Electricians fitting out flats and small houses need a flush-mounted plastic distribution board: an empty one-row enclosure, sunk into a masonry or hollow wall. They set it before plastering, bring in cables, wire the devices and close it afterwards. The occupant should open the door with one finger and reach only device fronts; everything behind them must need a tool. The door must open to either side, as chosen on site.

It lives indoors, but sees wet plaster and rough handling first. It sells in the middle of the market, where buyers compare prices, so cost matters. The maker is an electrical-enclosure firm with a toolroom, press shop, moulding shop, machining, sheet-metal work and assembly lines. It buys castings, extrusions, springs, wire forms, rubber parts, plating and fasteners.

| Subject | Target or limit |
|---|---|
| Volume | 60,000 a year |
| Devices | 12 modules of 18 mm plus 2 reserve; DIN 43880, 45 mm fronts, 70 mm deep from an IEC 60715 TH35-7.5 rail |
| Wall niche (installers' template) | 313 × 277 × 88 mm |
| Visible outline | at most 390 × 350 mm |
| Projection from wall, door shut | at most 15 mm |
| Plaster variation taken up | at least 10 mm |
| Door opening | at least 100° |
| Force to unlatch | at most 15 N |
| Neutral terminals | two separate groups of at least 5 |
| Earth terminals | at least 12 |
| Wires | to 16 mm²; two feeds per group to 25 mm² |
| 25 mm conduits | 6 above, 6 below, some behind |
| Supply | 230/400 V, 50 Hz, 63 A |
| Clearance / creepage | 5.5 / 6.3 mm |
| Protection | IP40 with devices fitted, IK08, class II |
| Heat | 25 W inside, air rise at most 40 K |
| Screwdriver | 100 N push on devices or terminals; 2 N m on feed screws |
| Mass with fixing kit | at most 2 kg |

**Design reasoning**

**Fitting the depth**

I start with the depth, because the niche and the devices leave little to choose. A device stands 70 mm ahead of the rail's lips, the rail is 7.5 deep, and cables must pass behind it. I take y as depth into the wall from the back edge of the trim frame. With the lips at y = 69, device fronts reach y = -1. The rail's back is at 76.5, the inside of the box's back at 83.5 and its outside at 87.5. The box's rim lies on the wall with its rear face at 2.5, so 85 mm enters the 88 mm niche. The body is 305 by 272, which leaves 4 mm at each side and 2.5 above and below for mortar.

The door's inner face is at -4.5, 3.5 ahead of the devices. That gap governs the latch later.

**Getting cables in**

Closed end walls with knockouts would make the box one piece, but every cable would have to be threaded through a hole in a box already set in the wall, and the mould would need a large slide at each end. I leave the ends open and close each with a flange that slides in from the front and snaps. Each has seven 25.5 mm knockouts at 28 pitch. The back has ten more, which form along the mould's pull. A groove round each knockout leaves 0.35 mm to tear.

The terminal bars belong near these entries. Mounted on the back, a 14 mm bar on a 16 mm holder would fill y = 53.5 to 83.5, right across entries that span 55.75 to 81.25. So each holder bridges the box at y = 36 to 52 and leaves 31.5 beneath it for cables. It is screwed down at both ends, 225 apart, and two forks moulded in the box back it, 84 apart.

The bars are brass, 8 by 14. One has 15 earth ways and two have 6 neutral ways each. Wire holes are 5.5 under M4 screws, and 7 under M5 at both ends for feeds. The weakest section is at a feed: 112 - 7 × 8 - 5 × 3.9 = 36.5 mm², so 63 A gives 1.7 A/mm². The neutral bars are 24 mm apart.

**Rail and loads**

The rail is 253 long for 14 modules, in 1 mm galvanised steel. Two steel carriers hold it by M3 screws, and its ends lie on shelves in the box that begin about 228 apart. For 100 N at mid-span, with a section of about 360 mm⁴ and the lips 4.9 from its neutral axis, stress is 100 × 228 / 4 × 4.9 / 360 = 78 MPa. Soft steel carries that.

A push on the last earth way, 66.5 from the middle, puts up to 100 × (66.5 + 42) / 84 = 129 N on the near fork. The holder's two side walls bear on about 6.5 mm² of it, which gives about 20 MPa.

**What the occupant can reach**

An inner cover rests on the flanges' ledges and fits round the device fronts with a 216.5 by 46 window. Screws driven repeatedly into plastic would wear their threads, so two quarter-turn fasteners, captive in the cover, lock it behind the flanges. They need a screwdriver. Two stops lanced from the rail stand 216.4 apart and keep a row of twelve from drifting. For the reserve places the stops are bent flat and two scored tabs break out of the cover, which widens the window to 252.5. The scores are 1 wide, so what the tear leaves must be trimmed with a knife to their outer edges, or the cover won't pass a row of fourteen.

Either way the window is 0.5 wider than the row, held to ±0.3. The mould's cores for the window and its scores start oversize and are ground to suit after the first shots. So close a window needs rail and cover in line. At its tightest, its play, the row's between the stops and the fasteners' in their holes take up 0.1 + 0.2 + 0.3 = 0.6. Screw slots 6 long would let the rail sit 1.5 off centre, so they are 4 long, which keeps it within 0.5.

**Meeting uneven plaster**

A frame at fixed depth would stand off or sink as the plaster varies. Long screws would adjust, but take longer to set and bend the border when one is overtightened. I use four forked clips that ratchet into the box. The teeth on a clip's two prongs are staggered by half of their 1.2 pitch, so it steps by 0.6 over 12 mm and each corner finds its own depth. The frame is 346 by 317, and its 30 mm border hides the niche and the box's rim.

**Door and latch**

The door turns on two L-shaped 3 mm stainless pins that slide from it into closed sockets in the frame. The axis is 5.5 in from the opening's edge and 3.5 behind the face. The door stops when its face meets the frame's edge, at 2 × atan(5.5 / 3.5) = 115°. An axis 5.5 deep would stop it at 90°.

The clips stand symmetrically, so frame and door can be turned upside down to change the hand. The cover is then turned too. Its window lies 7.7 off centre, so the carriers have tapped holes both 7.7 above and 7.7 below the middle.

A bolt 4.4 thick cannot run in the 3.5 mm ahead of the devices. I put bolt and spring to the left of the row, where about 17 mm remains before the frame's collar, and only the shallow part of the latch ahead of the devices. Pressing the button's narrow side rocks it, and two fingers draw the bolt. The spring's rate is 79,000 × 0.4⁴ / (8 × 3.6³ × 8) = 0.68 N/mm. Compressed 2.5 when fitted and 3.9 more at full stroke, it gives 1.7 to 4.3 N. With the bolt 10 mm behind the pin and a finger 8 mm beside it, that asks less than 6 N, before friction.

**Making 60,000 a year**

At about 45 s a shot, 60,000 boxes take 750 machine hours, so one cavity for each large piece is enough. Box, flanges, cover, frame, door, bezel and button are flame-retardant ABS. Walls are mostly 2 mm, for mass and cooling time, with 0.5 to 1° of draft. Bar holders are flame-retardant PA6, because they touch warm metal. Clips and bolt are acetal, for sliding and flexing, and the fasteners are glass-filled PA6.

The rail is pierced, lanced and bent in a progressive die, which makes holes and stops in the same pass; roll-formed rail would need them added. The carriers are stamped from 2 mm, with drawn collars that lengthen the M3 threads. Bars are sawn from drawn brass, drilled and tapped. Pins are cut from wire, the spring is coiled, and all screws are bought.

**Order of assembly**

Carriers and rail are screwed into the box. Bars snap into their holders, take their screws, and go in as units. The flanges slide in, then the cover goes on and its fasteners are turned. Bolt and spring slide into the bezel, and the button is pinned there. The frame takes its clips and the door, and the pins slide home. The latch swings into the door's cut-out, because its bolt reaches beyond the hole. The whole front is then pushed into the box.

**Check against the brief**

- Volume: met by the processes chosen. Cost: not costed.
- Devices: met, 12 plus 2.
- Niche: met, 305 × 272 × 85.
- Outline: met, 346 × 317.
- Projection: met, 11.5 mm on a bare wall, over the latch at rest; the button's wide side stands out further only while it is pressed.
- Plaster: met, 12 mm.
- Door: met, 115°, either hand.
- Unlatching: less than 6 N worked; friction to be tested.
- Terminals: met, 6 + 6 neutral and 15 earth, with wire sizes as asked.
- Conduits: met, 7 above, 7 below, 10 behind.
- Supply: bar current density worked; temperature to be tested.
- Clearance and creepage: met, 23 mm at the closest, between the neutral bars with their end play.
- IP40, IK08, class II: to be tested. In a window 1 mm wider than the row, a row pushed to one side could leave a 1 mm gap, right at the IP4X limit, if the rail or the cover sat off centre or the rail's stops were flat for 14 modules. At 0.5 wider the gap is at most 0.5 + 0.3 = 0.8 mm, for 12 and for 14 modules, wherever rail and cover sit.
- Heat: not shown. 25 W over about 0.29 m² at 3 W/m²K gives 29 K, but that counts the back and sides, which are buried in the wall. In an insulated hollow wall the front's 0.11 m² alone would give 76 K, against 40 allowed. What such a wall carries off must be worked out before release; if it is too little, the buyer must be asked for a lower loss there. Then to be tested.
- Screwdriver: the rail's bending stress is low; forks, shelves, off-centre pushes and torque to be tested in a hollow wall.
- Mass: met, 1.6 kg.
- Wet plaster and rough handling: not shown; the open box's stiffness under mortar and the knockouts' thin skins under knocks are to be tested.

There are three weak spots, and the first stays open. Forced past its stop, the door may begin to yield beside a knuckle from about 11 N at its free edge, an estimate still to be tested; its wall there must be thickened before release. It settles 0.4 mm onto the frame's lower pad, so its gaps above and below differ. And the cover, once drawn off the devices, must be shifted 5 mm left to pass the door's knuckles.

design.py (build123d, millimetres) builds the pieces and their assembly, and ends with product, the parts list, where each made piece names the folder of its shop programs. Part 1 of 2:

FILE: design.py
"""Flush-mounted plastic distribution board: one row of 12 + 2 modules, 230/400 V, 63 A, IP40.

x runs to the right and z up from the middle of the frame's back; y is the depth into the wall.
A pair of numbers is a span (from, to), a place (x, z) or a size (width, height).
"""
from math import atan, cos, degrees, radians, sin, tan

from build123d import *


WALL, RIB, MEMBRANE, DRAFT, RIB_DRAFT = 2, 1.4, 1, 1, 0.5
TEAR, TEAR_W = 0.35, 1  # skin and width of the groove along which a knockout tears
PLAY, BARB, PIN_CHAMFER = 0.15, 0.6, 0.3
CUT = Mode.SUBTRACT
SIDES, HALF_TURN = (1, -1), (Rot(0, 0, 0), Rot(0, 180, 0))

# Wall box, for a niche of 313 x 277 x 88: half sizes at its mouth, and depths
MOUTH_Y, STEP_Y, TOWER_Y, STAIR_Y, SHELF_Y, FLOOR_Y, BACK_Y = 0.5, 33.5, 49.5, 68, 78.5, 85.5, 87.5
RIM_Y, SEAT_Y, BED_Y = MOUTH_Y + WALL, STEP_Y - WALL, FLOOR_Y - WALL
RIM_X, TRAY_X, WELL_X, STAIR_X, TROUGH_X, NECK_X, GAP_X = 160, 152.5, 130.5, 123, 117.5, 109.5, 103.5
RIM_Z, TRAY_Z, CHEEK_Z, WELL_Z, CHANNEL_Z, WAIST_Z = 146, 136, 122.5, 109, 92, 78.5
SHELF_Z, FOOT_Z = 53, 59
GUSSET_PITCH, SCALLOP_PITCH, SCALLOP_D = 38.5, 15.4, 10
SCALLOPS = (0.5 * SCALLOP_PITCH, 1.5 * SCALLOP_PITCH)
ARCH_Z, ARCH_Y, ARCH_W, ARCH_RIB_Z = 59.5, 41.5, 31, 76.2
RECESS_Z, RECESS_W, RECESS_NECK, RECESS_DEPTH, RECESS_Y = 59, 25, 20, 3.5, 19.5
SLEEVE_X, SLEEVE_W, SLEEVE_Y = 144, 24, 64
CLAW_X, CLAW_Z, CLAW_R, CLAW_WALL, CLAW_HOLE, CLAW_RIB_Y, CLAW_NIB = 139, 100.5, 7, 2.4, 4, 73, 3.5
FIN_X, FIN_Z = 116, 114
CORNER_RIBS = ((113, 126), (123, 122.5))
ENTRY_D, ENTRY_PITCH, ENTRY_Z, GRID_PITCH = 25.5, 28, 70, 42  # knockouts for 25 mm conduit and ribs of the back
FIXING_X, FIXING_D = 2 * GRID_PITCH, 5  # knockouts for four wall screws
COMB_Z, TOOTH_Z, TOOTH_PITCH, TEETH = 114, 120, 10, 19  # cable comb
GROOVE_Z, GROOVE_DEPTH, GROOVE_RIB = 108, 4, 2.4  # guides the cable flange

# Cable flange
CONDUIT_Y, CONDUITS = 68.5, 7  # knockouts as in the back
FLANGE_RIB_PITCH, FLANGE_ARM_Z, FLANGE_ARM_W, FLANGE_BARB, BLADE_GAP = 40, 127.5, 8, 0.8, 1.2
SEAL_HOLE_D, SEAL_HOLE_Z = 2.5, 117

# Rail IEC 60715 TH35-7.5 and its carriers
SHEET, BEND_R = 1, 0.8
RAIL_L, RAIL_W, RAIL_TROUGH, RAIL_H = 253, 35, 27, 7.5
RAIL_Z = -SCALLOPS[0]  # in the carriers' lower place, not the upper, so that the devices meet the window
MODULE, RAIL_STOP_Z, RAIL_STOP_W, RAIL_STOP_L = 18, 7.5, 4, 9  # tabs that are bent flat to free the reserve places
RAIL_STOP_X = 6 * MODULE + 0.2
CARRIER_X, CARRIER_Y = 108.5, SHELF_Y - WALL  # level with the shelves, on which the rail's ends lie
CARRIER_W, CARRIER_L, CARRIER_T, COLLAR_H = 10, 92, 2, 1.3
RAIL_Y = CARRIER_Y - RAIL_H
M3, M4, M5, RAIL_SLOT = 3, 4, 5, (4, 3.4)  # short slots keep the rail in line with the cover's window
TAPPING_D, TAPPING_L, TAPPING_HEAD, TAPPING_CLEAR, PILOT_D, BOSS_D = 3.5, 9.5, 6.6, 4, 2.8, 8  # countersunk, to clear the devices' backs

# Terminal bars, on holders that bridge the box ahead of the cable entries
BAR_W, BAR_H, BAR_END, WAY_PITCH, WIRE_Y = 8, 14, 7, 9.5, 7.4
WIRE_D = {M4: 5.5, M5: 7}  # wires to 16 mm2 under an M4, feeds to 25 mm2 under an M5
EARTH_WAYS, NEUTRAL_WAYS, NEUTRAL_X, SCREW_LIFT = 15, 6, 4.5 * WAY_PITCH, 2.5
HOLDER_X, HOLDER_Y, HOLDER_Z, HOLDER_W, HOLDER_H, HOLDER_SCREW_L = 112.5, 36, 85.5, 14, 16, 13
HOOKS, HOOK_W, ARM = [s * (NEUTRAL_X + k * WAY_PITCH) for s in SIDES for k in (-1, 0, 1)], 3, 1.5  # between the wire holes
SOCKET_L, BAR_PLAY, FORK_X, FORK_W, FORK_T = 3.5, 0.4, 1.5 * ENTRY_PITCH, 22, 2.4  # take the screwdriver's torque and push

# Inner cover; its window is to DIN 43880, with the devices' shoulders 44 ahead of the rail
WINDOW, FULL_WINDOW, DEVICE_DEPTH = (12 * MODULE + 0.5, 46), 14 * MODULE + 0.5, 70  # both widths are held to 0.3 either way, for IP4X
COVER_X, COVER_Z, LIP_Z, NOTCH_X, NOTCH_Z = 134, 107.5, 122, 17.5, 110
FLUTE_X, FLUTE_W = 130, 10  # lets the cover pass the open door's middle lug
BAND_X, BAND_Z, BAND_SLOPE, PANEL_H = 127.5, 68.5, 12, 62
BAND_Y, SHOULDER_Y, BORDER_Y, FIELD_Y = 4, 7, 17, 20
PANEL_Y, LIP_Y = RAIL_Y - 44.5 - WALL, SEAT_Y - WALL

# Quarter-turn fastener: captive in a collar of the cover, it locks clockwise on two sprung tongues of the flange
TURN_X, TURN_Z, TURN_HEAD, TURN_D, LUG_L, LUG_W = 40, 115.5, (9.5, 5.7), 4.5, 9, 3
SHROUD_D, SHROUD_H, RETAINER_BARB = 12.5, 6, 0.5
TONGUE_L, TONGUE_T, TONGUE_Z, TONGUE_PRELOAD, DETENT, TURN_STOP = 18, 2.2, (0.5, 4.8), 0.2, 0.5, 5.5
LAND_Y, TURN_PLAY = STEP_Y + 1, 0.1
TONGUE_Y = LAND_Y + TURN_PLAY + TONGUE_PRELOAD

# Frame, clips and door
FRAME, OPENING, FACE_Y, FACE_T, COLLAR_Y, DOOR_GAP = (346, 317), (286, 257), -7, 2.5, 18, (1.2, 1.6)
OPEN_X, OPEN_Z = OPENING[0] / 2, OPENING[1] / 2
DOOR_X, DOOR_Z = OPEN_X - DOOR_GAP[0], OPEN_Z - DOOR_GAP[1]
HINGE_X, HINGE_Y, HINGE_D, HINGE_L, HINGE_BEND, HINGE_Z = 137.5, -3.5, 3, 23, 3, 112.5  # sliding pins of bent wire
HINGE_PAD, PIP_SLOPE, KEEPER_Y, CLIP_LUG = 1.2, 4, -0.25, 3
KNUCKLE_X, KNUCKLE_Y, KNUCKLE_Z, HEEL_Y, DOOR_LUG_Y, DOOR_LUG_W = 134, 4.5, 109, -2.2, 2.3, 7
SOCKET_Z, HINGE_BORE = HINGE_Z + HINGE_L + 0.5, HINGE_D + 0.1
DOOR_SWING = round(2 * degrees(atan((OPEN_X - HINGE_X) / (HINGE_Y - FACE_Y))))
CLIP_X, CLIP_Y, CLIP_Z, CLIP_T, CLIP_W, CLIP_HEAD = 140, 3, 70, 3, 16, 12
CLIP_L, CLIP_NECK, CLIP_FORK, CLIP_BRIDGE, RATCHET_PITCH, RATCHET_H, RATCHET_TEETH = 54, 12.4, 4, 4, 1.2, 0.9, 11
PAWL_LAND, PAWL_ANGLE, FRAME_RIBS = 0.4, 40, ((40, 36), (120, 108))

# Latch; x counts from the middle of the bezel. Bolt and spring lie left of a full row, the rest ahead of the devices
LATCH_X, BEZEL, BUTTON, BUTTON_GAP = -121, (38, 41), (28.4, 31), (0.9, 0.4)
BEZEL_Y, BEZEL_BACK, GUIDE_X = FACE_Y - WALL, RAIL_Y - DEVICE_DEPTH - 0.5, (-18.5, -FULL_WINDOW / 2 - LATCH_X - 0.45)
PIVOT_X, PIVOT_Y, PIVOT_D, PIVOT_L, BUTTON_SWING = -3, -5.5, 2, 36, 25.5
CUTOUT, CATCH_X, CATCH_Y, HUB_D = 35, (2.2, 5.2), FACE_Y + 1.5, 4.6
FINGER_X, FINGER_Y, FINGER_Z, FINGER_W = -11.3, 5.2, 4.8, 2.4
BOLT_W, BOLT_T, BOLT_BITE, BOLT_RAMP, BOLT_BODY, BOLT_SLOT = 8, 4.4, 1.8, 2.7, 15, 6.5
BOLT_TIP, BOLT_Y = -OPEN_X - BOLT_BITE - LATCH_X, PLAY + BOLT_T / 2
BOLT_TRAVEL = round((PLAY + BOLT_T - PIVOT_Y) * tan(radians(BUTTON_SWING)) + (FINGER_X - PIVOT_X) * (1 / cos(radians(BUTTON_SWING)) - 1), 1)
SPRING_D, SPRING_WIRE, SPRING_FITTED, SPRING_FREE, SPRING_COILS = 4, 0.4, 11, 13.5, 8
POCKET_X, POCKET_Z = (BUTTON[i] / 2 + BUTTON_GAP[i] for i in (0, 1))
SPRING_SEAT = GUIDE_X[1] - ARM
SPRING_X = SPRING_SEAT - SPRING_FITTED
TUNNEL_Y, TUNNEL_Z = BOLT_T + 2 * PLAY, BOLT_BODY / 2 + PLAY


def about(middle, size):
    return middle - size / 2, middle + size / 2


def both(half):
    return -half, half


def lean(y):
    """How far the draft has drawn a wall of the box in at depth y."""
    return (y - MOUTH_Y) * tan(radians(DRAFT))


def depth(y):
    """Sketch plane (x, z) at depth y, facing the room."""
    return Plane.XZ.offset(-y)


def side_wall(x):
    """Sketch plane (y, z) on the box's drafted wall that is x from the middle at the mouth."""
    a = radians(DRAFT)
    return Plane((x - lean(0), 0, 0), x_dir=(-sin(a), cos(a), 0), z_dir=(cos(a), sin(a), 0))


def block(x, y, z, draft=DRAFT, mode=Mode.ADD):
    """Drafted block in the current part: it spans x and z at depth y[0] and narrows toward y[1]."""
    w, length, h = (abs(b - a) for a, b in (x, y, z))
    inset = length * tan(radians(draft))
    with Locations([(sum(x) / 2, sum(y) / 2, sum(z) / 2)]):
        return Wedge(w, length, h, inset, inset, w - inset, h - inset, rotation=(0, 0, 0 if y[1] > y[0] else 180), mode=mode)


def peg(x, y, z, d, mode=Mode.ADD, draft=0):
    """Cylinder along y; with draft it narrows toward the back."""
    length = y[1] - y[0]
    with Locations(Pos(x, sum(y) / 2, z) * Rot(-90, 0, 0)):
        if draft:
            return Cone(d / 2, d / 2 - length * tan(radians(draft)), length, mode=mode)
        return Cylinder(d / 2, length, mode=mode)


def gusset(height, length, thickness):
    """Drafted three-cornered rib: it stands out along x and runs out along y."""
    Wedge(height, length, thickness, 0, 0.4, WALL, thickness - 0.4, align=(Align.MIN, Align.MIN, Align.CENTER))


def prism(plane, points, span, mode=Mode.ADD):
    """Polygon drawn on a plane and extruded over a span of its normal."""
    with BuildSketch(plane.offset(span[0])) as outline:
        Polygon(*points, align=None)
    return extrude(outline.sketch, span[1] - span[0], dir=plane.z_dir, mode=mode)


def tear_line(d):
    """Groove round a knockout; two bridges feed the disc in the mould."""
    with BuildSketch() as ring:
        Circle(d / 2)
        Circle(d / 2 - TEAR_W, mode=CUT)
        Rectangle(ARM, 2 * d, mode=CUT)
    return ring.sketch


def box_quarter(t):
    """Upper right quarter of the box as a solid, t inside its outer skin."""
    with BuildPart() as body:
        block((-5, WELL_X - t), (MOUTH_Y, FLOOR_Y - t), (-5, WAIST_Z - t))
        ramp = [(SHELF_Y - t, -9), (SHELF_Y - t, SHELF_Z + t / 2), (FLOOR_Y + 1, FOOT_Z + 1.3 * t), (FLOOR_Y + 1, -9)]
        prism(Plane.YZ, ramp, (GAP_X, TRAY_X), CUT)
        for x, y, z in ((TRAY_X, STEP_Y, TRAY_Z), (WELL_X, TOWER_Y, WELL_Z), (STAIR_X, STAIR_Y, WELL_Z),
                        (TROUGH_X, FLOOR_Y, WAIST_Z), (NECK_X, FLOOR_Y, WELL_Z)):
            block((-5, x - t), (MOUTH_Y, y - t), (-5, z - t))
        block((-5, WELL_X - t), (MOUTH_Y, FLOOR_Y - t), (CHANNEL_Z + t, WELL_Z - t))
        block((GAP_X - 3 + 2 * t, WELL_X - t), (MOUTH_Y, TOWER_Y - t), (WELL_Z - 3.2 + t, TRAY_Z - t))  # corner tower
        block((TRAY_X - RECESS_DEPTH - t, RIM_X), (STEP_Y, 0), about(RECESS_Z, RECESS_W + 2 * t), mode=CUT)
        split(bisect_by=Plane.YZ)
        split(bisect_by=Plane.XY)
    return body.part


def flange_gap(z, mode=Mode.ADD, play=0):
    """The opening in the box's end that a cable flange closes."""
    return block(both(GAP_X - play), (MOUTH_Y, BED_Y), z, mode=mode)


def claw_guide():
    """Hood, rib, nib and lip that guide a hollow-wall claw along its screw."""
    root, inner = CLAW_X - WELL_X + CLAW_WALL, CLAW_R - CLAW_WALL
    with BuildPart() as guide:
        block((-1, root), (STEP_Y, BACK_Y), (inner, CLAW_R), RIB_DRAFT)
        split(bisect_by=Plane.YZ)
        revolve(guide.faces().sort_by(Axis.X)[0], Axis((0, 0, 0), (0, -1, 0)), 90)
        block((-root, root), (BACK_Y, STEP_Y), (-root, 1.3), RIB_DRAFT, CUT)
        block((3.5, root), (STEP_Y, BACK_Y), (-CLAW_R, -inner), RIB_DRAFT)
        for x, y in ((CLAW_R, BACK_Y), (inner, CLAW_RIB_Y)):
            block((x, root), (STEP_Y, y), about(-1, WALL), RIB_DRAFT)
        block((inner, root), (STEP_Y, STEP_Y + CLAW_NIB), (-1, ARM))
    return guide.part


def back_ribs():
    """Square and diagonal ribs on the back, rings round its knockouts and borders on its feet"""
    edge = WELL_X - lean(FLOOR_Y) - 0.1
    with BuildSketch() as ribs:
        for x, z in (((TROUGH_X - 3, edge - 1), (FOOT_Z, WAIST_Z - 1.6)), (both(edge), (CHANNEL_Z + 1.6, WELL_Z - 1.6))):
            with Locations((sum(x) / 2, sum(z) / 2)):
                Rectangle(x[1] - x[0], z[1] - z[0])
                Rectangle(x[1] - x[0] - 2 * RIB, z[1] - z[0] - 2 * RIB, mode=CUT)
        with GridLocations(GRID_PITCH, 0, 5, 1):
            Rectangle(RIB, 2 * (CHANNEL_Z + WALL))
        with GridLocations(0, GUSSET_PITCH, 1, 3):
            Rectangle(2 * (TROUGH_X - 3), RIB)
        diagonal = degrees(atan(GUSSET_PITCH / GRID_PITCH))
        with Locations((GRID_PITCH, 0)):
            for s in SIDES:
                Rectangle(2 * GRID_PITCH / cos(radians(diagonal)), RIB, rotation=s * diagonal)
        with Locations((0, ENTRY_Z)), GridLocations(ENTRY_PITCH, 0, 5, 1):
            Circle(ENTRY_D / 2 + 1.8)
        with Locations((0, 0), (FIXING_X, ENTRY_Z), (CARRIER_X, GUSSET_PITCH)):  # under the sprue and the screws
            Circle(BOSS_D / 2)
    return ribs.sketch


def make_wall_box():
    with BuildPart() as box:
        add(box_quarter(0))
        for x, y, z in ((TRAY_X - 2, STEP_Y, 0), (WELL_X - 2, TOWER_Y, WELL_Z)):  # blends along the step and the tower
            fillet(box.edges().filter_by(Axis.Z).filter_by(lambda e: e.center().X > x and abs(e.center().Y - y) < 0.1 and e.center().Z > z), 1.5)
        with BuildSketch(depth(RIM_Y)):
            RectangleRounded(2 * RIM_X, 2 * RIM_Z, 4)
        extrude(amount=WALL)
        # Seat for a masonry plate: a neck and a middle rib in the recess
        seat = (TRAY_X - RECESS_DEPTH - 1, TRAY_X)
        for s in SIDES:
            block(seat, (MOUTH_Y, RECESS_Y), (RECESS_Z + s * RECESS_NECK / 2, RECESS_Z + s * (RECESS_W / 2 + 1)))
        block((seat[0], TRAY_X - 2), (MOUTH_Y, RECESS_Y), about(RECESS_Z, WALL))
        # Arched membrane in the side, which is cut out with a knife
        with BuildSketch(side_wall(WELL_X - WALL + MEMBRANE)) as arch:
            with Locations(((ARCH_Y + BACK_Y) / 2, ARCH_Z)):
                Trapezoid(ARCH_W, BACK_Y - ARCH_Y, 90 - DRAFT, rotation=90)
            fillet(arch.vertices().group_by(Axis.X)[0], ARCH_W / 2 - 1)
        extrude(amount=WALL, mode=CUT)
        block((WELL_X - 3, WELL_X + 0.5), (STEP_Y, BACK_Y), about(ARCH_RIB_Z, WALL), RIB_DRAFT)  # rib along the arch
        # Sleeve round the frame clip's prongs
        block((SLEEVE_X - WALL, SLEEVE_X), (STEP_Y, SLEEVE_Y), about(CLIP_Z, SLEEVE_W), RIB_DRAFT)
        for s in SIDES:
            block((STAIR_X - 3, SLEEVE_X), (STEP_Y, SLEEVE_Y), about(CLIP_Z + s * (SLEEVE_W - WALL) / 2, WALL), RIB_DRAFT)
        # Gussets under the step
        with Locations([(WELL_X - 3, STEP_Y, z) for z in (0, GUSSET_PITCH)]):
            gusset(TRAY_X - WELL_X + 2, SHELF_Y - STEP_Y - 1, WALL)
        # Scallops and boss under the shelf
        for z in SCALLOPS:
            peg(TROUGH_X, (SHELF_Y, BACK_Y), z, SCALLOP_D, draft=DRAFT)
        peg(TROUGH_X, (SHELF_Y, BACK_Y), GUSSET_PITCH, BOSS_D, draft=DRAFT)
        # Cheek beside the cable flange, and the fin next to it
        with BuildSketch(side_wall(GAP_X)) as cheek:
            Polygon((TOWER_Y - 1, WELL_Z - 3), (BACK_Y - 0.1, WELL_Z - 3), (BACK_Y - 0.1, CHEEK_Z - 0.5), (TOWER_Y - 1, CHEEK_Z + 0.5), align=None)
            fillet(cheek.vertices().group_by(Axis.X)[-1].sort_by(Axis.Y)[-1], 4)
        extrude(amount=WALL)
        block(about(FIN_X, WALL), (TOWER_Y, BACK_Y), (WELL_Z - 3, FIN_Z), RIB_DRAFT)
        # Comb of T-shaped teeth for cable ties
        with BuildSketch(depth(FLOOR_Y)):
            Rectangle(2 * GAP_X, 2 * COMB_Z)
            with Locations((0, TOOTH_Z)), GridLocations(TOOTH_PITCH, 0, TEETH, 1):
                Rectangle(3.5, TOOTH_Z - COMB_Z, align=(Align.CENTER, Align.MAX))
                Rectangle(7, 3)
        extrude(amount=WALL)
        with BuildSketch(depth(BACK_Y)):
            add(back_ribs())
        extrude(amount=BACK_Y - FLOOR_Y)
        for x, d in (*((i * ENTRY_PITCH, ENTRY_D) for i in range(3)), (FIXING_X, FIXING_D)):
            peg(x, (BED_Y + MEMBRANE, BACK_Y), ENTRY_Z, d, CUT)
            extrude(depth(BED_Y + MEMBRANE) * Pos(x, ENTRY_Z) * tear_line(d), MEMBRANE - TEAR, mode=CUT)
        # Hollow it, open its end and groove that for the cable flange
        add(box_quarter(WALL), mode=CUT)
        flange_gap((CLAW_Z, RIM_Z + 5), CUT)
        for s in SIDES:
            block((GAP_X - lean(BED_Y) - GROOVE_DEPTH, GAP_X), (BED_Y, STEP_Y + 0.5), about(GROOVE_Z + s * (WALL + GROOVE_RIB) / 2, GROOVE_RIB), RIB_DRAFT)
        # Stepped ribs that centre the frame's collar
        for x, z in CORNER_RIBS:
            for y, foot in ((COLLAR_Y + 1, z), (RIM_Y, OPEN_Z + WALL)):
                block(about(x, WALL), (TOWER_Y - WALL, y), (foot, TRAY_Z - 1.2), RIB_DRAFT)
        # Ribbed fork between two entries, and screw bosses, for bar holder and rail carrier
        block(about(FORK_X, FORK_T), (BED_Y, HOLDER_Y + HOLDER_H / 2), about(HOLDER_Z, FORK_W), RIB_DRAFT)
        block(about(FORK_X, BOSS_D), (BED_Y, HOLDER_Y + HOLDER_H), about(HOLDER_Z, WALL), RIB_DRAFT)
        block(about(FORK_X, 2 * WALL), (HOLDER_Y, HOLDER_Y + HOLDER_H), about(HOLDER_Z, HOLDER_W + 2 * PLAY), RIB_DRAFT, CUT)
        for x, y, z, deep in ((HOLDER_X, (HOLDER_Y + HOLDER_H, STAIR_Y - WALL), HOLDER_Z, HOLDER_SCREW_L - WALL + 1),
                              (CARRIER_X, (CARRIER_Y + CARRIER_T, BED_Y), GUSSET_PITCH, TAPPING_L - CARRIER_T + 0.5)):
            peg(x, y, z, BOSS_D - 0.5, draft=-RIB_DRAFT)
            peg(x, (y[0], y[0] + deep), z, PILOT_D, CUT)
        # Cores in the scallops, and a hole for a claw's screw
        for z in SCALLOPS:
            peg(TROUGH_X - 0.5, (SHELF_Y - WALL, BACK_Y - 3), z, SCALLOP_D - 3, CUT, DRAFT)
        peg(TROUGH_X, (SHELF_Y - WALL, BACK_Y - 1.5), GUSSET_PITCH, PILOT_D, CUT)
        peg(CLAW_X, (SEAT_Y, STEP_Y), CLAW_Z, CLAW_HOLE, CUT)
        # Funnelled slot: its two ends are the pawls of the frame clip
        slot_x, slot_z = about(CLIP_X, CLIP_T + 2 * PLAY), about(CLIP_Z, CLIP_NECK - 2 * BARB)
        block(slot_x, (SEAT_Y, STEP_Y), slot_z, 0, CUT)
        block(slot_x, (STEP_Y - PAWL_LAND, SEAT_Y), slot_z, -PAWL_ANGLE, CUT)
        for plane in (Plane.YZ, Plane.XY):
            split(bisect_by=plane)
        for plane in (Plane.YZ, Plane.XY):
            mirror(about=plane)
        # The claws all turn clockwise, so their guides are turned, not mirrored
        with Locations(*HALF_TURN), Locations([(-CLAW_X, 0, s * CLAW_Z) for s in SIDES]):
            add(claw_guide())
    return box.part


def keyhole(x, y, z):
    peg(x, y, z, TURN_D + 2 * PLAY, CUT)
    block(about(x, LUG_W + 2 * PLAY), y, about(z, LUG_L + 0.4), 0, CUT)


def lug_seat():
    """A lug climbs the tongue, which draws the cover tight, and stays between pip and stop; a pull lands it on the step beside the stop."""
    tip, front, side = TURN_D / 2 + PLAY, TONGUE_Y - TONGUE_T, LUG_W / 2
    with BuildPart() as seat:
        prism(Plane.XY, [(tip, front), (TONGUE_L + WALL, front), (TONGUE_L + WALL, TONGUE_Y), (tip + BARB, TONGUE_Y), (tip, TONGUE_Y - BARB)], TONGUE_Z)
        block((tip + BARB, TURN_STOP), (TONGUE_Y, TONGUE_Y + DETENT), (side, side + RIB), 45)
        block((side, TURN_STOP), (STEP_Y, LAND_Y), (-side, TONGUE_Z[0] - 1), 0)
        block((side, TURN_STOP), (STEP_Y, LAND_Y + WALL), (-TURN_STOP, -side), 0)
    return seat.part


def make_cable_flange():
    with BuildPart() as flange:
        across = both(GAP_X)
        # Stepped section: rim, outer wall, ledge and the entry plate that tapers into its groove
        prism(Plane.YZ, [(MOUTH_Y, RIM_Z), (RIM_Y, RIM_Z), (RIM_Y, TRAY_Z - lean(RIM_Y)), (STEP_Y, TRAY_Z - lean(STEP_Y)),
                         (STEP_Y, GROOVE_Z + 1.25), (BED_Y, GROOVE_Z + 0.8), (BED_Y, GROOVE_Z - 0.8), (SEAT_Y, GROOVE_Z - 1.3),
                         (SEAT_Y, TRAY_Z - WALL - lean(SEAT_Y)), (MOUTH_Y, TRAY_Z - WALL)], across)
        flange_gap((0, RIM_Z + 5), Mode.INTERSECT, 0.25)
        with BuildSketch(Plane.XY.offset(GROOVE_Z)), Locations((0, CONDUIT_Y)), GridLocations(ENTRY_PITCH, 0, CONDUITS, 1):
            Circle(ENTRY_D / 2)
        extrude(amount=-WALL, mode=CUT)
        skin = Plane((0, CONDUIT_Y, GROOVE_Z + 0.93 - TEAR), x_dir=(1, 0, 0), z_dir=(0, tan(radians(RIB_DRAFT)), 1))
        with BuildSketch(skin), GridLocations(ENTRY_PITCH, 0, CONDUITS, 1):
            add(tear_line(ENTRY_D - 0.1))
        extrude(amount=MEMBRANE, dir=(0, 0, -1), mode=CUT)
        with Locations([Pos(k * FLANGE_RIB_PITCH, STEP_Y, GROOVE_Z) * Rot(0, -90, 0) for k in (-1.5, -0.5, 0.5, 1.5)]):
            gusset(TRAY_Z - GROOVE_Z - 1, TOWER_Y - STEP_Y, WALL)
        # Snap arms that catch behind the box's corner towers; a blade pushed into the slot beside one frees it
        with Locations((0, STEP_Y, FLANGE_ARM_Z)), Locations(*HALF_TURN), Locations((GAP_X - lean(TOWER_Y) - PLAY, 0)):
            add(snap_arm(TOWER_Y - STEP_Y, FLANGE_ARM_W, FLANGE_BARB, BLADE_GAP))
            block((PLAY - BLADE_GAP, WALL), (-WALL, 0), about(0, FLANGE_ARM_W), 0, CUT)
        peg(0, (SEAT_Y, STEP_Y), SEAL_HOLE_Z, SEAL_HOLE_D, CUT)
        # Keyhole of the quarter-turn fastener, with a seat for each lug behind it
        with Locations((TURN_X, 0, TURN_Z)), Locations(*HALF_TURN):
            block((0, TONGUE_L), (SEAT_Y, STEP_Y), (TONGUE_Z[0] - 1, TONGUE_Z[1] + 1), 0, CUT)
            add(lug_seat())
        keyhole(TURN_X, (SEAT_Y, LAND_Y + WALL), TURN_Z)
    return flange.part


def make_rail_carrier():
    with BuildPart() as carrier:
        Box(CARRIER_W, CARRIER_T, CARRIER_L, align=(Align.CENTER, Align.MIN, Align.CENTER))
        with Locations(depth(0)), GridLocations(0, 2 * GUSSET_PITCH, 1, 2):
            CounterSinkHole(TAPPING_CLEAR / 2, TAPPING_HEAD / 2, counter_sink_angle=90)
        for z in both(RAIL_Z):
            peg(0, (CARRIER_T, CARRIER_T + COLLAR_H), z, M3 + CARRIER_T)
            peg(0, (0, CARRIER_T + COLLAR_H), z, M3, CUT)
    return carrier.part


def make_rail():
    with BuildPart() as rail:
        lip, web = RAIL_W / 2, RAIL_TROUGH / 2
        with BuildSketch(Plane.YZ) as section:
            outer, inner = [(0, web - SHEET), (RAIL_H, web)], [(SHEET, web), (RAIL_H - SHEET, web - SHEET)]
            Polygon((RAIL_H, 0), outer[1], inner[0], (SHEET, lip), (0, lip), outer[0], inner[1], (RAIL_H - SHEET, 0), align=None)
            for corners, radius in ((outer, BEND_R + SHEET), (inner, BEND_R)):
                fillet([section.vertices().sort_by_distance(c)[0] for c in corners], radius)
            mirror(about=Plane.XZ)
        extrude(amount=RAIL_L / 2, both=True)
        with BuildSketch(depth(RAIL_H)), GridLocations(2 * CARRIER_X, 0, 2, 1):
            SlotOverall(*RAIL_SLOT)
        extrude(amount=SHEET, mode=CUT)
        for s in SIDES:  # end stops, lanced from the trough
            root, z = RAIL_STOP_X + SHEET / 2, about(RAIL_STOP_Z, RAIL_STOP_W)
            block((s * root, s * (root + RAIL_STOP_L)), (0, RAIL_H), z, 0, CUT)
            block(about(s * root, SHEET), (RAIL_H, RAIL_H - SHEET / 2 - RAIL_STOP_L), z, 0)
    return rail.part


def ways(count):
    """Place and screw of each way; those at the ends take the feeds."""
    return [((i - (count - 1) / 2) * WAY_PITCH, M4 if 0 < i < count - 1 else M5) for i in range(count)]


def bar_length(count):
    return (count - 1) * WAY_PITCH + 2 * BAR_END


def terminal_bar(count):
    with BuildPart() as bar:
        Box(bar_length(count), BAR_H, BAR_W, align=(Align.CENTER, Align.MIN, Align.CENTER))
        for x, screw in ways(count):
            with Locations((x, WIRE_Y)):
                Hole(WIRE_D[screw] / 2)
            peg(x, (0, WIRE_Y), 0, screw, CUT)
    return bar.part


def make_earth_bar():
    return terminal_bar(EARTH_WAYS)


def make_neutral_bar():
    return terminal_bar(NEUTRAL_WAYS)


def snap_arm(length, width, barb=BARB, gap=2 * PLAY):
    """Tapered arm along y; its barb reaches toward +x, behind an edge at x = PLAY and y = length, and its root stands gap from that edge."""
    with BuildPart() as arm:
        root, reach, catch, tip = PLAY - gap, PLAY + barb, length + PLAY, length + 3
        prism(Plane.XY, [(root + PLAY - WALL, 0), (root, 0), (0, catch), (reach, catch), (reach, catch + 0.6), (-0.4, tip), (0.2 - ARM, tip)], about(0, width))
        block(both(2 * WALL), (0, tip), about(0, width), RIB_DRAFT, Mode.INTERSECT)
    return arm.part


def screw_well(mode=CUT):
    block(about(HOLDER_X, HOLDER_W - 2 * WALL), (0, HOLDER_H - WALL), about(0, HOLDER_W - 2 * WALL), RIB_DRAFT, mode)


def bar_holder(count, middles):
    """Channel that bridges the box, with a screw well at each end and hooks and end sockets for its bars"""
    with BuildPart() as holder:
        block(both(HOLDER_X + HOLDER_W / 2), (0, HOLDER_H), about(0, HOLDER_W), RIB_DRAFT)
        block(both(HOLDER_X - HOLDER_W / 2), (HOLDER_H, WALL), about(0, HOLDER_W - 2 * WALL + 0.2), RIB_DRAFT, CUT)
        with Locations(*HALF_TURN):
            screw_well()
            peg(HOLDER_X, (0, HOLDER_H), 0, TAPPING_CLEAR + 0.5, CUT)
            with Locations([Plane((x, 0, BAR_W / 2 + PLAY), x_dir=(0, 0, -1), z_dir=(-1, 0, 0)) for x in HOOKS]):
                add(snap_arm(BAR_H, HOOK_W))
                block((-PLAY, ARM), (-WALL, 0), about(0, HOOK_W), 0, CUT)
            for middle in middles:
                end = middle + bar_length(count) / 2 + BAR_PLAY
                block((end - SOCKET_L, end + WALL), (0, -BAR_H), about(0, HOLDER_W), RIB_DRAFT)
                block((end - SOCKET_L - 1, end), (0, -BAR_H), about(0, BAR_W + 2 * PLAY), -RIB_DRAFT, CUT)
    return holder.part


def make_earth_holder():
    return bar_holder(EARTH_WAYS, [0])


def make_neutral_holder():
    return bar_holder(NEUTRAL_WAYS, both(NEUTRAL_X))


def cover_body(t):
    """The cover's raised part as a solid, t inside its outer skin."""
    with BuildPart() as body:
        block(both(COVER_X - t), (SEAT_Y, BAND_Y + t), both(COVER_Z - t))
        for s in SIDES:
            block((s * (BAND_X - t), s * RIM_X), (BAND_Y, SHOULDER_Y + t), both(RIM_Z), BAND_SLOPE, CUT)
        block(both(RIM_X), (BAND_Y, BORDER_Y + t), both(BAND_Z + t), BAND_SLOPE, CUT)
        block(both(BAND_X + 3.5 + t), (BAND_Y, FIELD_Y + t), both(BAND_Z + t), BAND_SLOPE, CUT)
        block(both(BAND_X + t), (FIELD_Y, PANEL_Y + t), about(RAIL_Z, PANEL_H + 2 * t), BAND_SLOPE, CUT)
        block((FLUTE_X - t, RIM_X), (SEAT_Y, BAND_Y), about(0, FLUTE_W + 2 * t), -DRAFT, CUT)
    return body.part


def retainers():
    """Places of the two hooks beside each fastener's head."""
    return Locations([end * Pos(TURN_X, LIP_Y, TURN_Z) * side * Pos(TURN_HEAD[0] / 2 + PLAY, 0) * Rot(0, 0, 180) for end in HALF_TURN for side in HALF_TURN])


def make_inner_cover():
    with BuildPart() as cover:
        with BuildSketch(depth(SEAT_Y)) as lips:
            Rectangle(2 * COVER_X - 1, 2 * LIP_Z)
            with GridLocations(0, 2 * LIP_Z, 1, 2):
                Rectangle(2 * NOTCH_X, 2 * (LIP_Z - NOTCH_Z), mode=CUT)
            fillet(lips.vertices(), 2)
            with Locations((TURN_X, TURN_Z), (-TURN_X, -TURN_Z)):
                Circle(TURN_HEAD[0] / 2 + 3)
            with Locations((COVER_X, 0)):
                Rectangle(2 * (COVER_X - FLUTE_X), FLUTE_W, mode=CUT)
            # Two pairs of tongues in C-shaped slots
            with Locations((-TURN_X, TURN_Z), (TURN_X, -TURN_Z)), PolarLocations(4.2, 2):
                RectangleRounded(5.4, 8.4, 1, mode=CUT)
                with Locations((0.8, 0)):
                    Rectangle(4.4, 5)
        extrude(amount=WALL)
        add(cover_body(0))
        fillet(cover.edges().group_by(Axis.Y)[0], 1)
        add(cover_body(WALL), mode=CUT)
        for y in (BAND_Y + WALL, PANEL_Y):
            fillet(cover.edges().filter_by_position(Axis.Y, *about(y, 0.01)).filter_by(Plane.XZ), 0.6)
        # Scores behind the window's ends let two tabs break out for the reserve modules
        back = PANEL_Y + WALL
        with BuildSketch(depth(back)), Locations((0, RAIL_Z)):
            Rectangle(FULL_WINDOW, WINDOW[1])
            Rectangle(FULL_WINDOW - 2 * TEAR_W, WINDOW[1] - 2 * TEAR_W, mode=CUT)
            Rectangle(2 * COVER_X, ARM, mode=CUT)
        extrude(amount=WALL - TEAR, mode=CUT)
        block(about(0, WINDOW[0]), (PANEL_Y, back), about(RAIL_Z, WINDOW[1]), 0, CUT)
        # A collar keeps fingers off each fastener's head, and two hooks keep it in the cover
        with Locations(*HALF_TURN):
            collar = (LIP_Y - SHROUD_H, LIP_Y)
            peg(TURN_X, collar, TURN_Z, SHROUD_D, draft=-DRAFT)
            peg(TURN_X, collar, TURN_Z, TURN_HEAD[0] + 0.7, CUT, DRAFT)
            block(about(TURN_X, 2 * SHROUD_D), collar, about(TURN_Z, HOOK_W + 2.2), mode=CUT)
            keyhole(TURN_X, (LIP_Y, SEAT_Y), TURN_Z)
        with retainers():
            add(snap_arm(SHROUD_H, HOOK_W, RETAINER_BARB))
            block((-PLAY, 1), (-WALL, 0), about(0, HOOK_W), 0, CUT)
    return cover.part


def make_cover_fastener():
    with BuildPart() as fastener:
        head_d, head_h = TURN_HEAD
        peg(0, (-head_h, 0), 0, head_d)
        chamfer(fastener.edges().sort_by(Axis.Y)[-1], 0.4)
        grip = LAND_Y + TURN_PLAY - LIP_Y
        peg(0, (0, grip + LUG_W + 1), 0, TURN_D)
        chamfer(fastener.edges().sort_by(Axis.Y)[-1], 0.6)
        block(about(0, LUG_L), (grip, grip + LUG_W), about(0, LUG_W), 0)
        block(both(head_d), (-head_h, -2.5), about(0, 1.4), 0, CUT)  # screwdriver slot
    return fastener.part


def pan(size, corner):
    """Flat face with a returned edge, as frame and door have."""
    with BuildPart() as shell:
        block(about(0, size[0]), (0, FACE_Y), about(0, size[1]))
        fillet(shell.edges().group_by(Axis.Y)[1], corner)
        fillet(shell.edges().group_by(Axis.Y)[0], 0.8)
        block(about(0, size[0] - 2 * WALL), (0, FACE_Y + FACE_T), about(0, size[1] - 2 * WALL), mode=CUT)
        fillet(shell.edges().filter_by_position(Axis.Y, *about(FACE_Y + FACE_T, 0.1)), 0.6)
    return shell.part


def frame_opening():
    """The door's opening, with a pad behind each hinge pin."""
    with BuildPart() as opening:
        block(both(OPEN_X), (FACE_Y, COLLAR_Y), both(OPEN_Z), RIB_DRAFT)
        for s in SIDES:
            block((KNUCKLE_X - WALL, OPEN_X), (HINGE_Y, COLLAR_Y), (s * (OPEN_Z - HINGE_PAD), s * OPEN_Z), -RIB_DRAFT, CUT)
    return opening.part


def keeper():
    """Notch in the collar's rear edge, in which the bolt catches."""
    with BuildPart() as notch:
        block(about(-OPEN_X, 10), (KEEPER_Y, COLLAR_Y), about(0, BOLT_W + 2 * WALL), -3)
    return notch.part


def make_frame():
    with BuildPart() as frame:
        inside = FACE_Y + FACE_T
        add(pan(FRAME, 1.5))
        block(both(OPEN_X + WALL), (inside, COLLAR_Y), both(OPEN_Z + WALL), RIB_DRAFT)
        for s in SIDES:  # ribs that stiffen the border and rest on the box's rim
            for x, z in FRAME_RIBS:
                block(about(s * x, RIB), (inside, MOUTH_Y), both(RIM_Z))
                block(both(RIM_X), (inside, MOUTH_Y), about(s * z, RIB))
            block(about(HINGE_X, BOSS_D), (inside, MOUTH_Y), (s * OPEN_Z, s * SOCKET_Z))  # hinge socket, closed all round
        add(frame_opening(), mode=CUT)
        with Locations((HINGE_X, HINGE_Y)):  # the sockets' cores also pierce the top and bottom edges
            Hole(HINGE_D / 2 + 0.1)
        # Slotted lugs for the clips
        with Locations([(x, CLIP_Y + CLIP_HEAD, z) for x in both(CLIP_X) for z in both(CLIP_Z)]):
            block(about(0, CLIP_T + 2 * WALL), (0, CLIP_LUG), about(0, CLIP_W + 2 * WALL), 0)
            block(about(0, CLIP_T + 2 * PLAY), (0, CLIP_LUG), about(0, CLIP_NECK + 2 * PLAY), 0, CUT)
        for s in SIDES:  # the shut door rests on a rib beside each left clip
            block((-OPEN_X - 1, 0.5 - CLIP_X), (COLLAR_Y, 0), about(s * (CLIP_Z + CLIP_W / 2 + ARM), WALL), RIB_DRAFT)
        add(keeper(), mode=CUT)
    return frame.part


def make_frame_clip():
    """Fork that snaps into the frame's lug and ratchets into the box: its prongs' teeth are staggered, for 12 mm of adjustment in steps of 0.6."""
    with BuildPart() as clip:
        tip, root = CLIP_NECK / 2, CLIP_NECK / 2 - RATCHET_H
        neck = CLIP_HEAD + CLIP_LUG + PLAY
        with BuildSketch(Plane.YZ):
            for s, first in ((1, 0), (-1, 0.5)):
                catches = [STEP_Y - CLIP_Y + (first + i) * RATCHET_PITCH for i in range(RATCHET_TEETH)]
                half = [(0, 0), (CLIP_L, 0), (CLIP_L, root - 1), *[(y, z) for y in reversed(catches) for z in (tip, root)], (neck + 6, root),
                        (neck + 0.6, tip + BARB), (neck, tip + BARB), (neck, tip), (CLIP_HEAD, tip), (CLIP_HEAD, CLIP_W / 2), (0, CLIP_W / 2)]
                Polygon(*[(y, s * z) for y, z in half[::s]], align=None)
            with Locations((CLIP_L, 0)):
                SlotOverall(2 * (CLIP_L - CLIP_BRIDGE), CLIP_FORK, mode=CUT)
        extrude(amount=CLIP_T / 2, both=True)
    return clip.part


def door_heel():
    """Cut from the returned edge between the knuckles, so that the cover comes straight out past the open door"""
    with BuildPart() as heel:
        block((DOOR_X - WALL - 0.5, FRAME[0] / 2), (HEEL_Y, 0), both(KNUCKLE_Z - 0.2), -3)
    return heel.part


def make_door():
    with BuildPart() as door:
        inside, edge = FACE_Y + FACE_T, DOOR_X - 0.5
        add(pan((2 * DOOR_X, 2 * DOOR_Z), 1.2))
        add(door_heel(), mode=CUT)
        # Two hollow knuckles, and a lug between them
        for y, z in ((KNUCKLE_Y, (KNUCKLE_Z, DOOR_Z - 0.5)), (KNUCKLE_Y, (0.5 - DOOR_Z, -KNUCKLE_Z)), (DOOR_LUG_Y, about(0, DOOR_LUG_W))):
            block((KNUCKLE_X, edge), (inside, y), z)
        block((KNUCKLE_X + ARM, edge - WALL), (DOOR_LUG_Y, inside), about(0, DOOR_LUG_W - 2 * ARM), mode=CUT)
        for s in SIDES:
            # The pin slides in along a channel, and its leg clicks past two pips; a screwdriver slides it back to unhang the door
            slot, bore = about(HINGE_X, HINGE_BORE), HINGE_Z + HINGE_BEND
            with Locations((HINGE_X, HINGE_Y, s * (bore + DOOR_Z) / 2)):
                Cylinder(HINGE_BORE / 2, DOOR_Z - bore, mode=CUT)
            block(slot, (HINGE_Y - HINGE_D / 2 - PLAY, KNUCKLE_Y), (s * (KNUCKLE_Z - HINGE_L - 3), s * bore), -RIB_DRAFT, CUT)
            block(slot, (0.5, KNUCKLE_Y), (s * (bore + ARM), s * (DOOR_Z - 0.5 - ARM)), -RIB_DRAFT, CUT)
            for side in SIDES:  # the pips rise gently from the walls, so that they strip from the core
                peg(HINGE_X + side * (HINGE_BORE + ARM) / 2, (HINGE_Y + WALL, KNUCKLE_Y), s * (HINGE_Z - 1.5), ARM - 0.1, draft=-PIP_SLOPE)
            # Rebate for a barb of the latch
            block((LATCH_X + CATCH_X[0] - 1, LATCH_X + CATCH_X[1] + 1), (CATCH_Y, inside), (0, s * (CUTOUT / 2 + ARM)), 0, CUT)
        block(about(LATCH_X, CUTOUT + 2 * PLAY), (FACE_Y, inside), about(0, CUTOUT + 2 * PLAY), 0, CUT)
        block(about(LATCH_X + PIVOT_X, PIVOT_D + 1), (FACE_Y, inside), about(0, PIVOT_L + 0.8), 0, CUT)  # traps the button's pin
    return door.part


def bezel_pocket():
    """The button's pocket, deeper under the side that is pressed, with a notch at each end of the pivot and a window for each finger."""
    with BuildPart() as pocket:
        block(both(POCKET_X), (BEZEL_Y, BEZEL_BACK - ARM), both(POCKET_Z), RIB_DRAFT)
        block((-POCKET_X, SPRING_SEAT), (BEZEL_Y, -WALL), both(POCKET_Z), RIB_DRAFT)
        block(about(PIVOT_X, PIVOT_D), (BEZEL_Y, FACE_Y - 0.5), both(POCKET_Z + 0.7))
        for z in both(FINGER_Z):
            block((FINGER_X - FINGER_W - 0.4, SPRING_SEAT - 1), (PLAY, -WALL), about(z, FINGER_W + 0.6), -DRAFT)
    return pocket.part


def bolt_tunnel():
    """The bolt's room, on both sides of the post that seats the spring."""
    with BuildPart() as tunnel:
        with Locations(Rot(0, 0, -90)):
            block((0.05 - TUNNEL_Y, -0.05), GUIDE_X[::-1], both(TUNNEL_Z - 0.05), -RIB_DRAFT)
        block((SPRING_SEAT, 0), (0, TUNNEL_Y), about(0, SPRING_D), 0, CUT)
    return tunnel.part


def make_latch_bezel():
    with BuildPart() as bezel:
        with BuildSketch(depth(FACE_Y)):
            RectangleRounded(*BEZEL, 3)
        extrude(amount=WALL)
        fillet(bezel.edges().group_by(Axis.Y)[0], 1.2)
        half, inside, floor = CUTOUT / 2, CATCH_Y + PLAY, BEZEL_BACK - ARM
        block(both(half), (FACE_Y, CATCH_Y), both(half), 0)
        for x, y in ((POCKET_X + ARM, BEZEL_BACK), (GUIDE_X[1], 0)):
            block((-POCKET_X - ARM, x), (FACE_Y, y), both(half))
        # Guide for the bolt, with a slot for each finger's tip
        block(GUIDE_X, (BEZEL_BACK, TUNNEL_Y + WALL), both(TUNNEL_Z + ARM))
        add(bolt_tunnel(), mode=CUT)
        add(bezel_pocket(), mode=CUT)
        for s in SIDES:
            block((FINGER_X - FINGER_W - 0.4, 0), (BOLT_T, TUNNEL_Y + WALL), about(s * FINGER_Z, FINGER_W + 0.6), -DRAFT, CUT)
            block((POCKET_X - 3, POCKET_X + 1), (floor, FACE_Y), about(s * 9, RIB))  # the button rests here
            # Snap arm, freed from the wall by three slits
            wall = (s * (POCKET_Z - 1.2), s * (half + 1))
            block((1, POCKET_X - 2), (FACE_Y, inside), wall, 0, CUT)
            block((1, CATCH_X[0]), (FACE_Y, 0), wall, 0, CUT)
            block((1, POCKET_X - 2), (floor, 0), (wall[0], s * POCKET_Z), 0, CUT)
            barb = [(inside, half - 1), (inside, half + PLAY + BARB), (inside + 0.6, half + PLAY + BARB), (BEZEL_BACK, half - 0.3), (BEZEL_BACK, half - 1)]
            prism(Plane.YZ, [(y, s * z) for y, z in barb], CATCH_X)
        with Locations((PIVOT_X, PIVOT_Y)):
            Hole(PIVOT_D / 2 + 0.05)
    return bezel.part


def make_latch_button():
    with BuildPart() as button:
        with BuildSketch(depth(FACE_Y)):
            RectangleRounded(*BUTTON, 1)
        extrude(amount=WALL)
        chamfer(button.edges().group_by(Axis.Y)[0], 0.5)
        # Two eyes for the pin, and two fingers that draw the bolt
        for s in SIDES:
            eye = s * (BUTTON[1] - WALL) / 2
            block(about(PIVOT_X, HUB_D), (FACE_Y, PIVOT_Y), about(eye, WALL), 0)
            with Locations((PIVOT_X, PIVOT_Y, eye)):
                Cylinder(HUB_D / 2, WALL)
            block((FINGER_X - FINGER_W, FINGER_X), (FINGER_Y, FACE_Y), about(s * FINGER_Z, FINGER_W - 0.2), -RIB_DRAFT)
        with Locations((PIVOT_X, PIVOT_Y)):
            Hole(PIVOT_D / 2 + 0.1)
    return button.part


def make_latch_bolt():
    with BuildPart() as bolt:
        front, back = about(BOLT_Y, BOLT_T)
        prism(Plane.XY, [(BOLT_TIP, front), (SPRING_X, front), (SPRING_X, back), (BOLT_TIP + BOLT_RAMP, back), (BOLT_TIP, front + 0.5)], about(0, BOLT_W))
        block((SPRING_X - ARM, FINGER_X + ARM), (front, back), about(0, BOLT_BODY), RIB_DRAFT)
        block((SPRING_X, 0), (front, back), about(0, SPRING_D + 2 * PLAY), -RIB_DRAFT, CUT)
        for z in both(FINGER_Z):  # long enough to let the door be pushed shut
            block((FINGER_X - BOLT_SLOT, FINGER_X + 0.05), (front, back), about(z, FINGER_W + 0.3), 0, CUT)
        block((BOLT_TIP + BOLT_RAMP + 0.5, SPRING_X - 1.2), (back, front + WALL), about(0, BOLT_W - 2 * WALL), mode=CUT)
        with Locations(Pos(SPRING_X, BOLT_Y) * Rot(0, 0, -90)):  # carries the spring into the guide
            peg(0, (-1, 3), 0, SPRING_D - 2 * SPRING_WIRE, draft=2)
    return bolt.part


def make_latch_spring():
    with BuildPart() as spring:
        with BuildSketch():
            Circle(SPRING_D / 2)
            Circle(SPRING_D / 2 - SPRING_WIRE, mode=CUT)
        extrude(amount=SPRING_FITTED)
    return spring.part


def make_button_pin():
    with BuildPart() as pin:
        Cylinder(PIVOT_D / 2, PIVOT_L)
        chamfer(pin.edges().filter_by(GeomType.CIRCLE), PIN_CHAMFER)
    return pin.part


def make_hinge_pin():
    with BuildPart() as pin:
        with BuildLine(Plane.YZ):
            FilletPolyline((0, HINGE_L), (0, 0), (KNUCKLE_Y - HINGE_Y, 0), radius=HINGE_BEND)
        with BuildSketch(Plane.XY.offset(HINGE_L)):
            Circle(HINGE_D / 2)
        sweep()
        chamfer(pin.faces().filter_by(GeomType.PLANE).edges(), PIN_CHAMFER)
    return pin.part


def cross_recess(top, width, deep):
    with BuildSketch(Plane.XY.offset(top)) as cross:
        Rectangle(width, 0.9)
        Rectangle(0.9, width)
    extrude(cross.sketch, -deep, mode=CUT)


def make_carrier_screw():
    """Countersunk thread-forming screw for plastics."""
    with BuildPart() as screw:
        r, head = TAPPING_D / 2, TAPPING_HEAD / 2
        with BuildSketch(Plane.XZ):
            Polygon((0, -TAPPING_L), (PILOT_D / 2, -TAPPING_L), (r, 0.7 - TAPPING_L), (r, r - head), (head, 0), (0, 0), align=None)
        revolve(axis=Axis.Z)
        cross_recess(0, TAPPING_D, 1.2)
    return screw.part


def make_screw(d, length, head_d, head_h, point=0.45):
    """Pan head screw."""
    with BuildPart() as screw:
        with BuildSketch(Plane.XZ) as half:
            Polygon((0, -length), (d / 2 - point / 2, -length), (d / 2, point - length), (d / 2, 0), (head_d / 2, 0), (head_d / 2, head_h), (0, head_h), align=None)
            fillet(half.vertices().sort_by_distance((head_d / 2, head_h))[0], head_h / 2)
        revolve(axis=Axis.Z)
        cross_recess(head_h, d, head_h / 2)
    return screw.part

if __name__ == "__main__":
    HEIGHT = FRAME[1] / 2
    BOARD = Pos(0, 0, HEIGHT)
    LATCH = BOARD * Pos(LATCH_X, 0, 0)
    ENDS = [BOARD * turn for turn in HALF_TURN]
    INWARD = Rot(90, 0, 0)
    BAR_Y = HOLDER_Y - BAR_H
    BARS = ((0, -HOLDER_Z, EARTH_WAYS), *((x, HOLDER_Z, NEUTRAL_WAYS) for x in both(NEUTRAL_X)))
    TERMINALS = {size: [BOARD * Pos(middle + x, BAR_Y - SCREW_LIFT, z) * INWARD for middle, z, count in BARS for x, screw in ways(count) if screw == size]
                 for size in WIRE_D}
    flange, carrier, neutral_bar = make_cable_flange(), make_rail_carrier(), make_neutral_bar()
    fastener, clip, hinge_pin = make_cover_fastener(), make_frame_clip(), make_hinge_pin()
    carrier_screw, holder_screw = make_carrier_screw(), make_screw(TAPPING_D, HOLDER_SCREW_L, TAPPING_HEAD, 2.9)
    rail_screw, terminal_screw, feed_screw = make_screw(M3, 6, 5.6, 2.4), make_screw(M4, 12, 8, 3.1), make_screw(M5, 12, 9.5, 3.7)
    assembly = Compound(children=[
        BOARD * make_wall_box(),  # Wall box-1
        *[end * flange for end in ENDS],  # Cable flange
        *[end * Pos(CARRIER_X, CARRIER_Y, 0) * carrier for end in ENDS],  # Rail carrier
        *[end * Pos(CARRIER_X, CARRIER_Y, z) * INWARD * carrier_screw for end in ENDS for z in both(GUSSET_PITCH)],  # Carrier screw
        BOARD * Pos(0, RAIL_Y, RAIL_Z) * make_rail(),  # Rail-1
        *[BOARD * Pos(s * CARRIER_X, CARRIER_Y - SHEET, RAIL_Z) * INWARD * rail_screw for s in SIDES],  # Rail screw
        BOARD * Pos(0, HOLDER_Y, -HOLDER_Z) * make_earth_holder(),  # Earth holder-1
        BOARD * Pos(0, BAR_Y, -HOLDER_Z) * make_earth_bar(),  # Earth bar-1
        BOARD * Pos(0, HOLDER_Y, HOLDER_Z) * make_neutral_holder(),  # Neutral holder-1
        *[BOARD * Pos(x, BAR_Y, HOLDER_Z) * neutral_bar for x in both(NEUTRAL_X)],  # Neutral bar
        *[place * terminal_screw for place in TERMINALS[M4]],  # Terminal screw
        *[place * feed_screw for place in TERMINALS[M5]],  # Feed screw
        *[end * Pos(x, HOLDER_Y + HOLDER_H - WALL, HOLDER_Z) * INWARD * holder_screw for end in ENDS for x in both(HOLDER_X)],  # Holder screw
        BOARD * make_inner_cover(),  # Inner cover-1
        *[end * Pos(TURN_X, LIP_Y, TURN_Z) * fastener for end in ENDS],  # Cover fastener
        BOARD * make_frame(),  # Frame-1
        *[end * Pos(x, CLIP_Y, CLIP_Z) * clip for end in ENDS for x in both(CLIP_X)],  # Frame clip
        BOARD * make_door(),  # Door-1
        *[BOARD * Pos(HINGE_X, HINGE_Y, 0) * turn * Pos(0, 0, HINGE_Z) * hinge_pin for turn in HALF_TURN],  # Hinge pin
        LATCH * make_latch_bezel(),  # Latch bezel-1
        LATCH * make_latch_button(),  # Latch button-1
        LATCH * Pos(PIVOT_X, PIVOT_Y, 0) * make_button_pin(),  # Button pin-1
        LATCH * make_latch_bolt(),  # Latch bolt-1
        LATCH * Pos(SPRING_X, BOLT_Y, 0) * Rot(0, 90, 0) * make_latch_spring(),  # Latch spring-1
    ])

    def copies(name, last, first=1):
        return [f"{name}-{i}" for i in range(first, last + 1)]

    def made(name, material, finish, **more):
        return {name: {"folder": name.lower().replace(" ", "_"), "material": material, "finish": finish, **more}}

    def from_front(names, travel):
        return {"put": names, "from": [0, -1, 0], "travel": travel}

    WHITE, BRIGHT, GREY = "#e9e9e5 plastic", "#f6f6f3 plastic", "#d5d6d4 plastic"
    TURNS = [[s * TURN_X, LIP_Y, HEIGHT + s * TURN_Z] for s in SIDES]
    TONGUES = [(f"detent {i}{letter}", i, end, side) for i, end in enumerate(SIDES, 1) for letter, side in zip("ab", SIDES)]
    product = {
        "name": "Flush-mounted distribution board, 12 + 2 modules",
        "yearly": 60000,
        "pieces": {
            # The loose kit (masonry plates, hollow-wall claws, blanking strip, label) is left out
            # The ABS of frame, door and latch is also light-stabilised
            **made("Wall box", "ABS V0", WHITE),
            **made("Cable flange", "ABS V0", WHITE),
            **made("Rail carrier", "galvanised steel DX51D", "zinc steel"),
            **made("Rail", "galvanised steel DX51D", "zinc steel"),
            **made("Earth holder", "PA6 V0", GREY),
            **made("Neutral holder", "PA6 V0", GREY),
            **made("Earth bar", "brass C360", "brass"),
            **made("Neutral bar", "brass C360", "brass"),
            **made("Inner cover", "ABS V0", WHITE),
            **made("Cover fastener", "PA6-GF30", GREY),
            **made("Frame", "ABS V0", WHITE),
            **made("Frame clip", "acetal (POM)", BRIGHT),
            **made("Door", "ABS V0", WHITE),
            **made("Latch bezel", "ABS V0", BRIGHT),
            **made("Latch button", "ABS V0", BRIGHT),
            **made("Latch bolt", "acetal (POM)", BRIGHT),
            **made("Latch spring", "spring steel", "steel"),
            **made("Hinge pin", "stainless steel 304", "steel"),
            **made("Button pin", "stainless steel 304", "steel"),
            "Carrier screw": {"bought": "countersunk thread-forming screw for plastics 3.5 x 9.5", "material": "steel", "finish": "zinc steel", "grams": 0.7,
                              "threads": [{"male": True, "d": TAPPING_D, "pitch": -1.57, "from": [0, 0, -CARRIER_T], "to": [0, 0, -TAPPING_L]}]},
            "Rail screw": {"bought": "ISO7045 M3x6"},
            "Terminal screw": {"bought": "ISO7045 M4x12"},
            "Feed screw": {"bought": "ISO7045 M5x12"},
            "Holder screw": {"bought": "TAPPING 3.5x13"},
        },
        "bodies": {
            "box": ["Wall box-1"],
            "door": ["Door-1", "Hinge pin-1", "Hinge pin-2", "Latch bezel-1", "Button pin-1", "Latch spring-1"],
            "button": ["Latch button-1"],
            "bolt": ["Latch bolt-1"],
            "fastener 1": ["Cover fastener-1"],
            "fastener 2": ["Cover fastener-2"],
        },
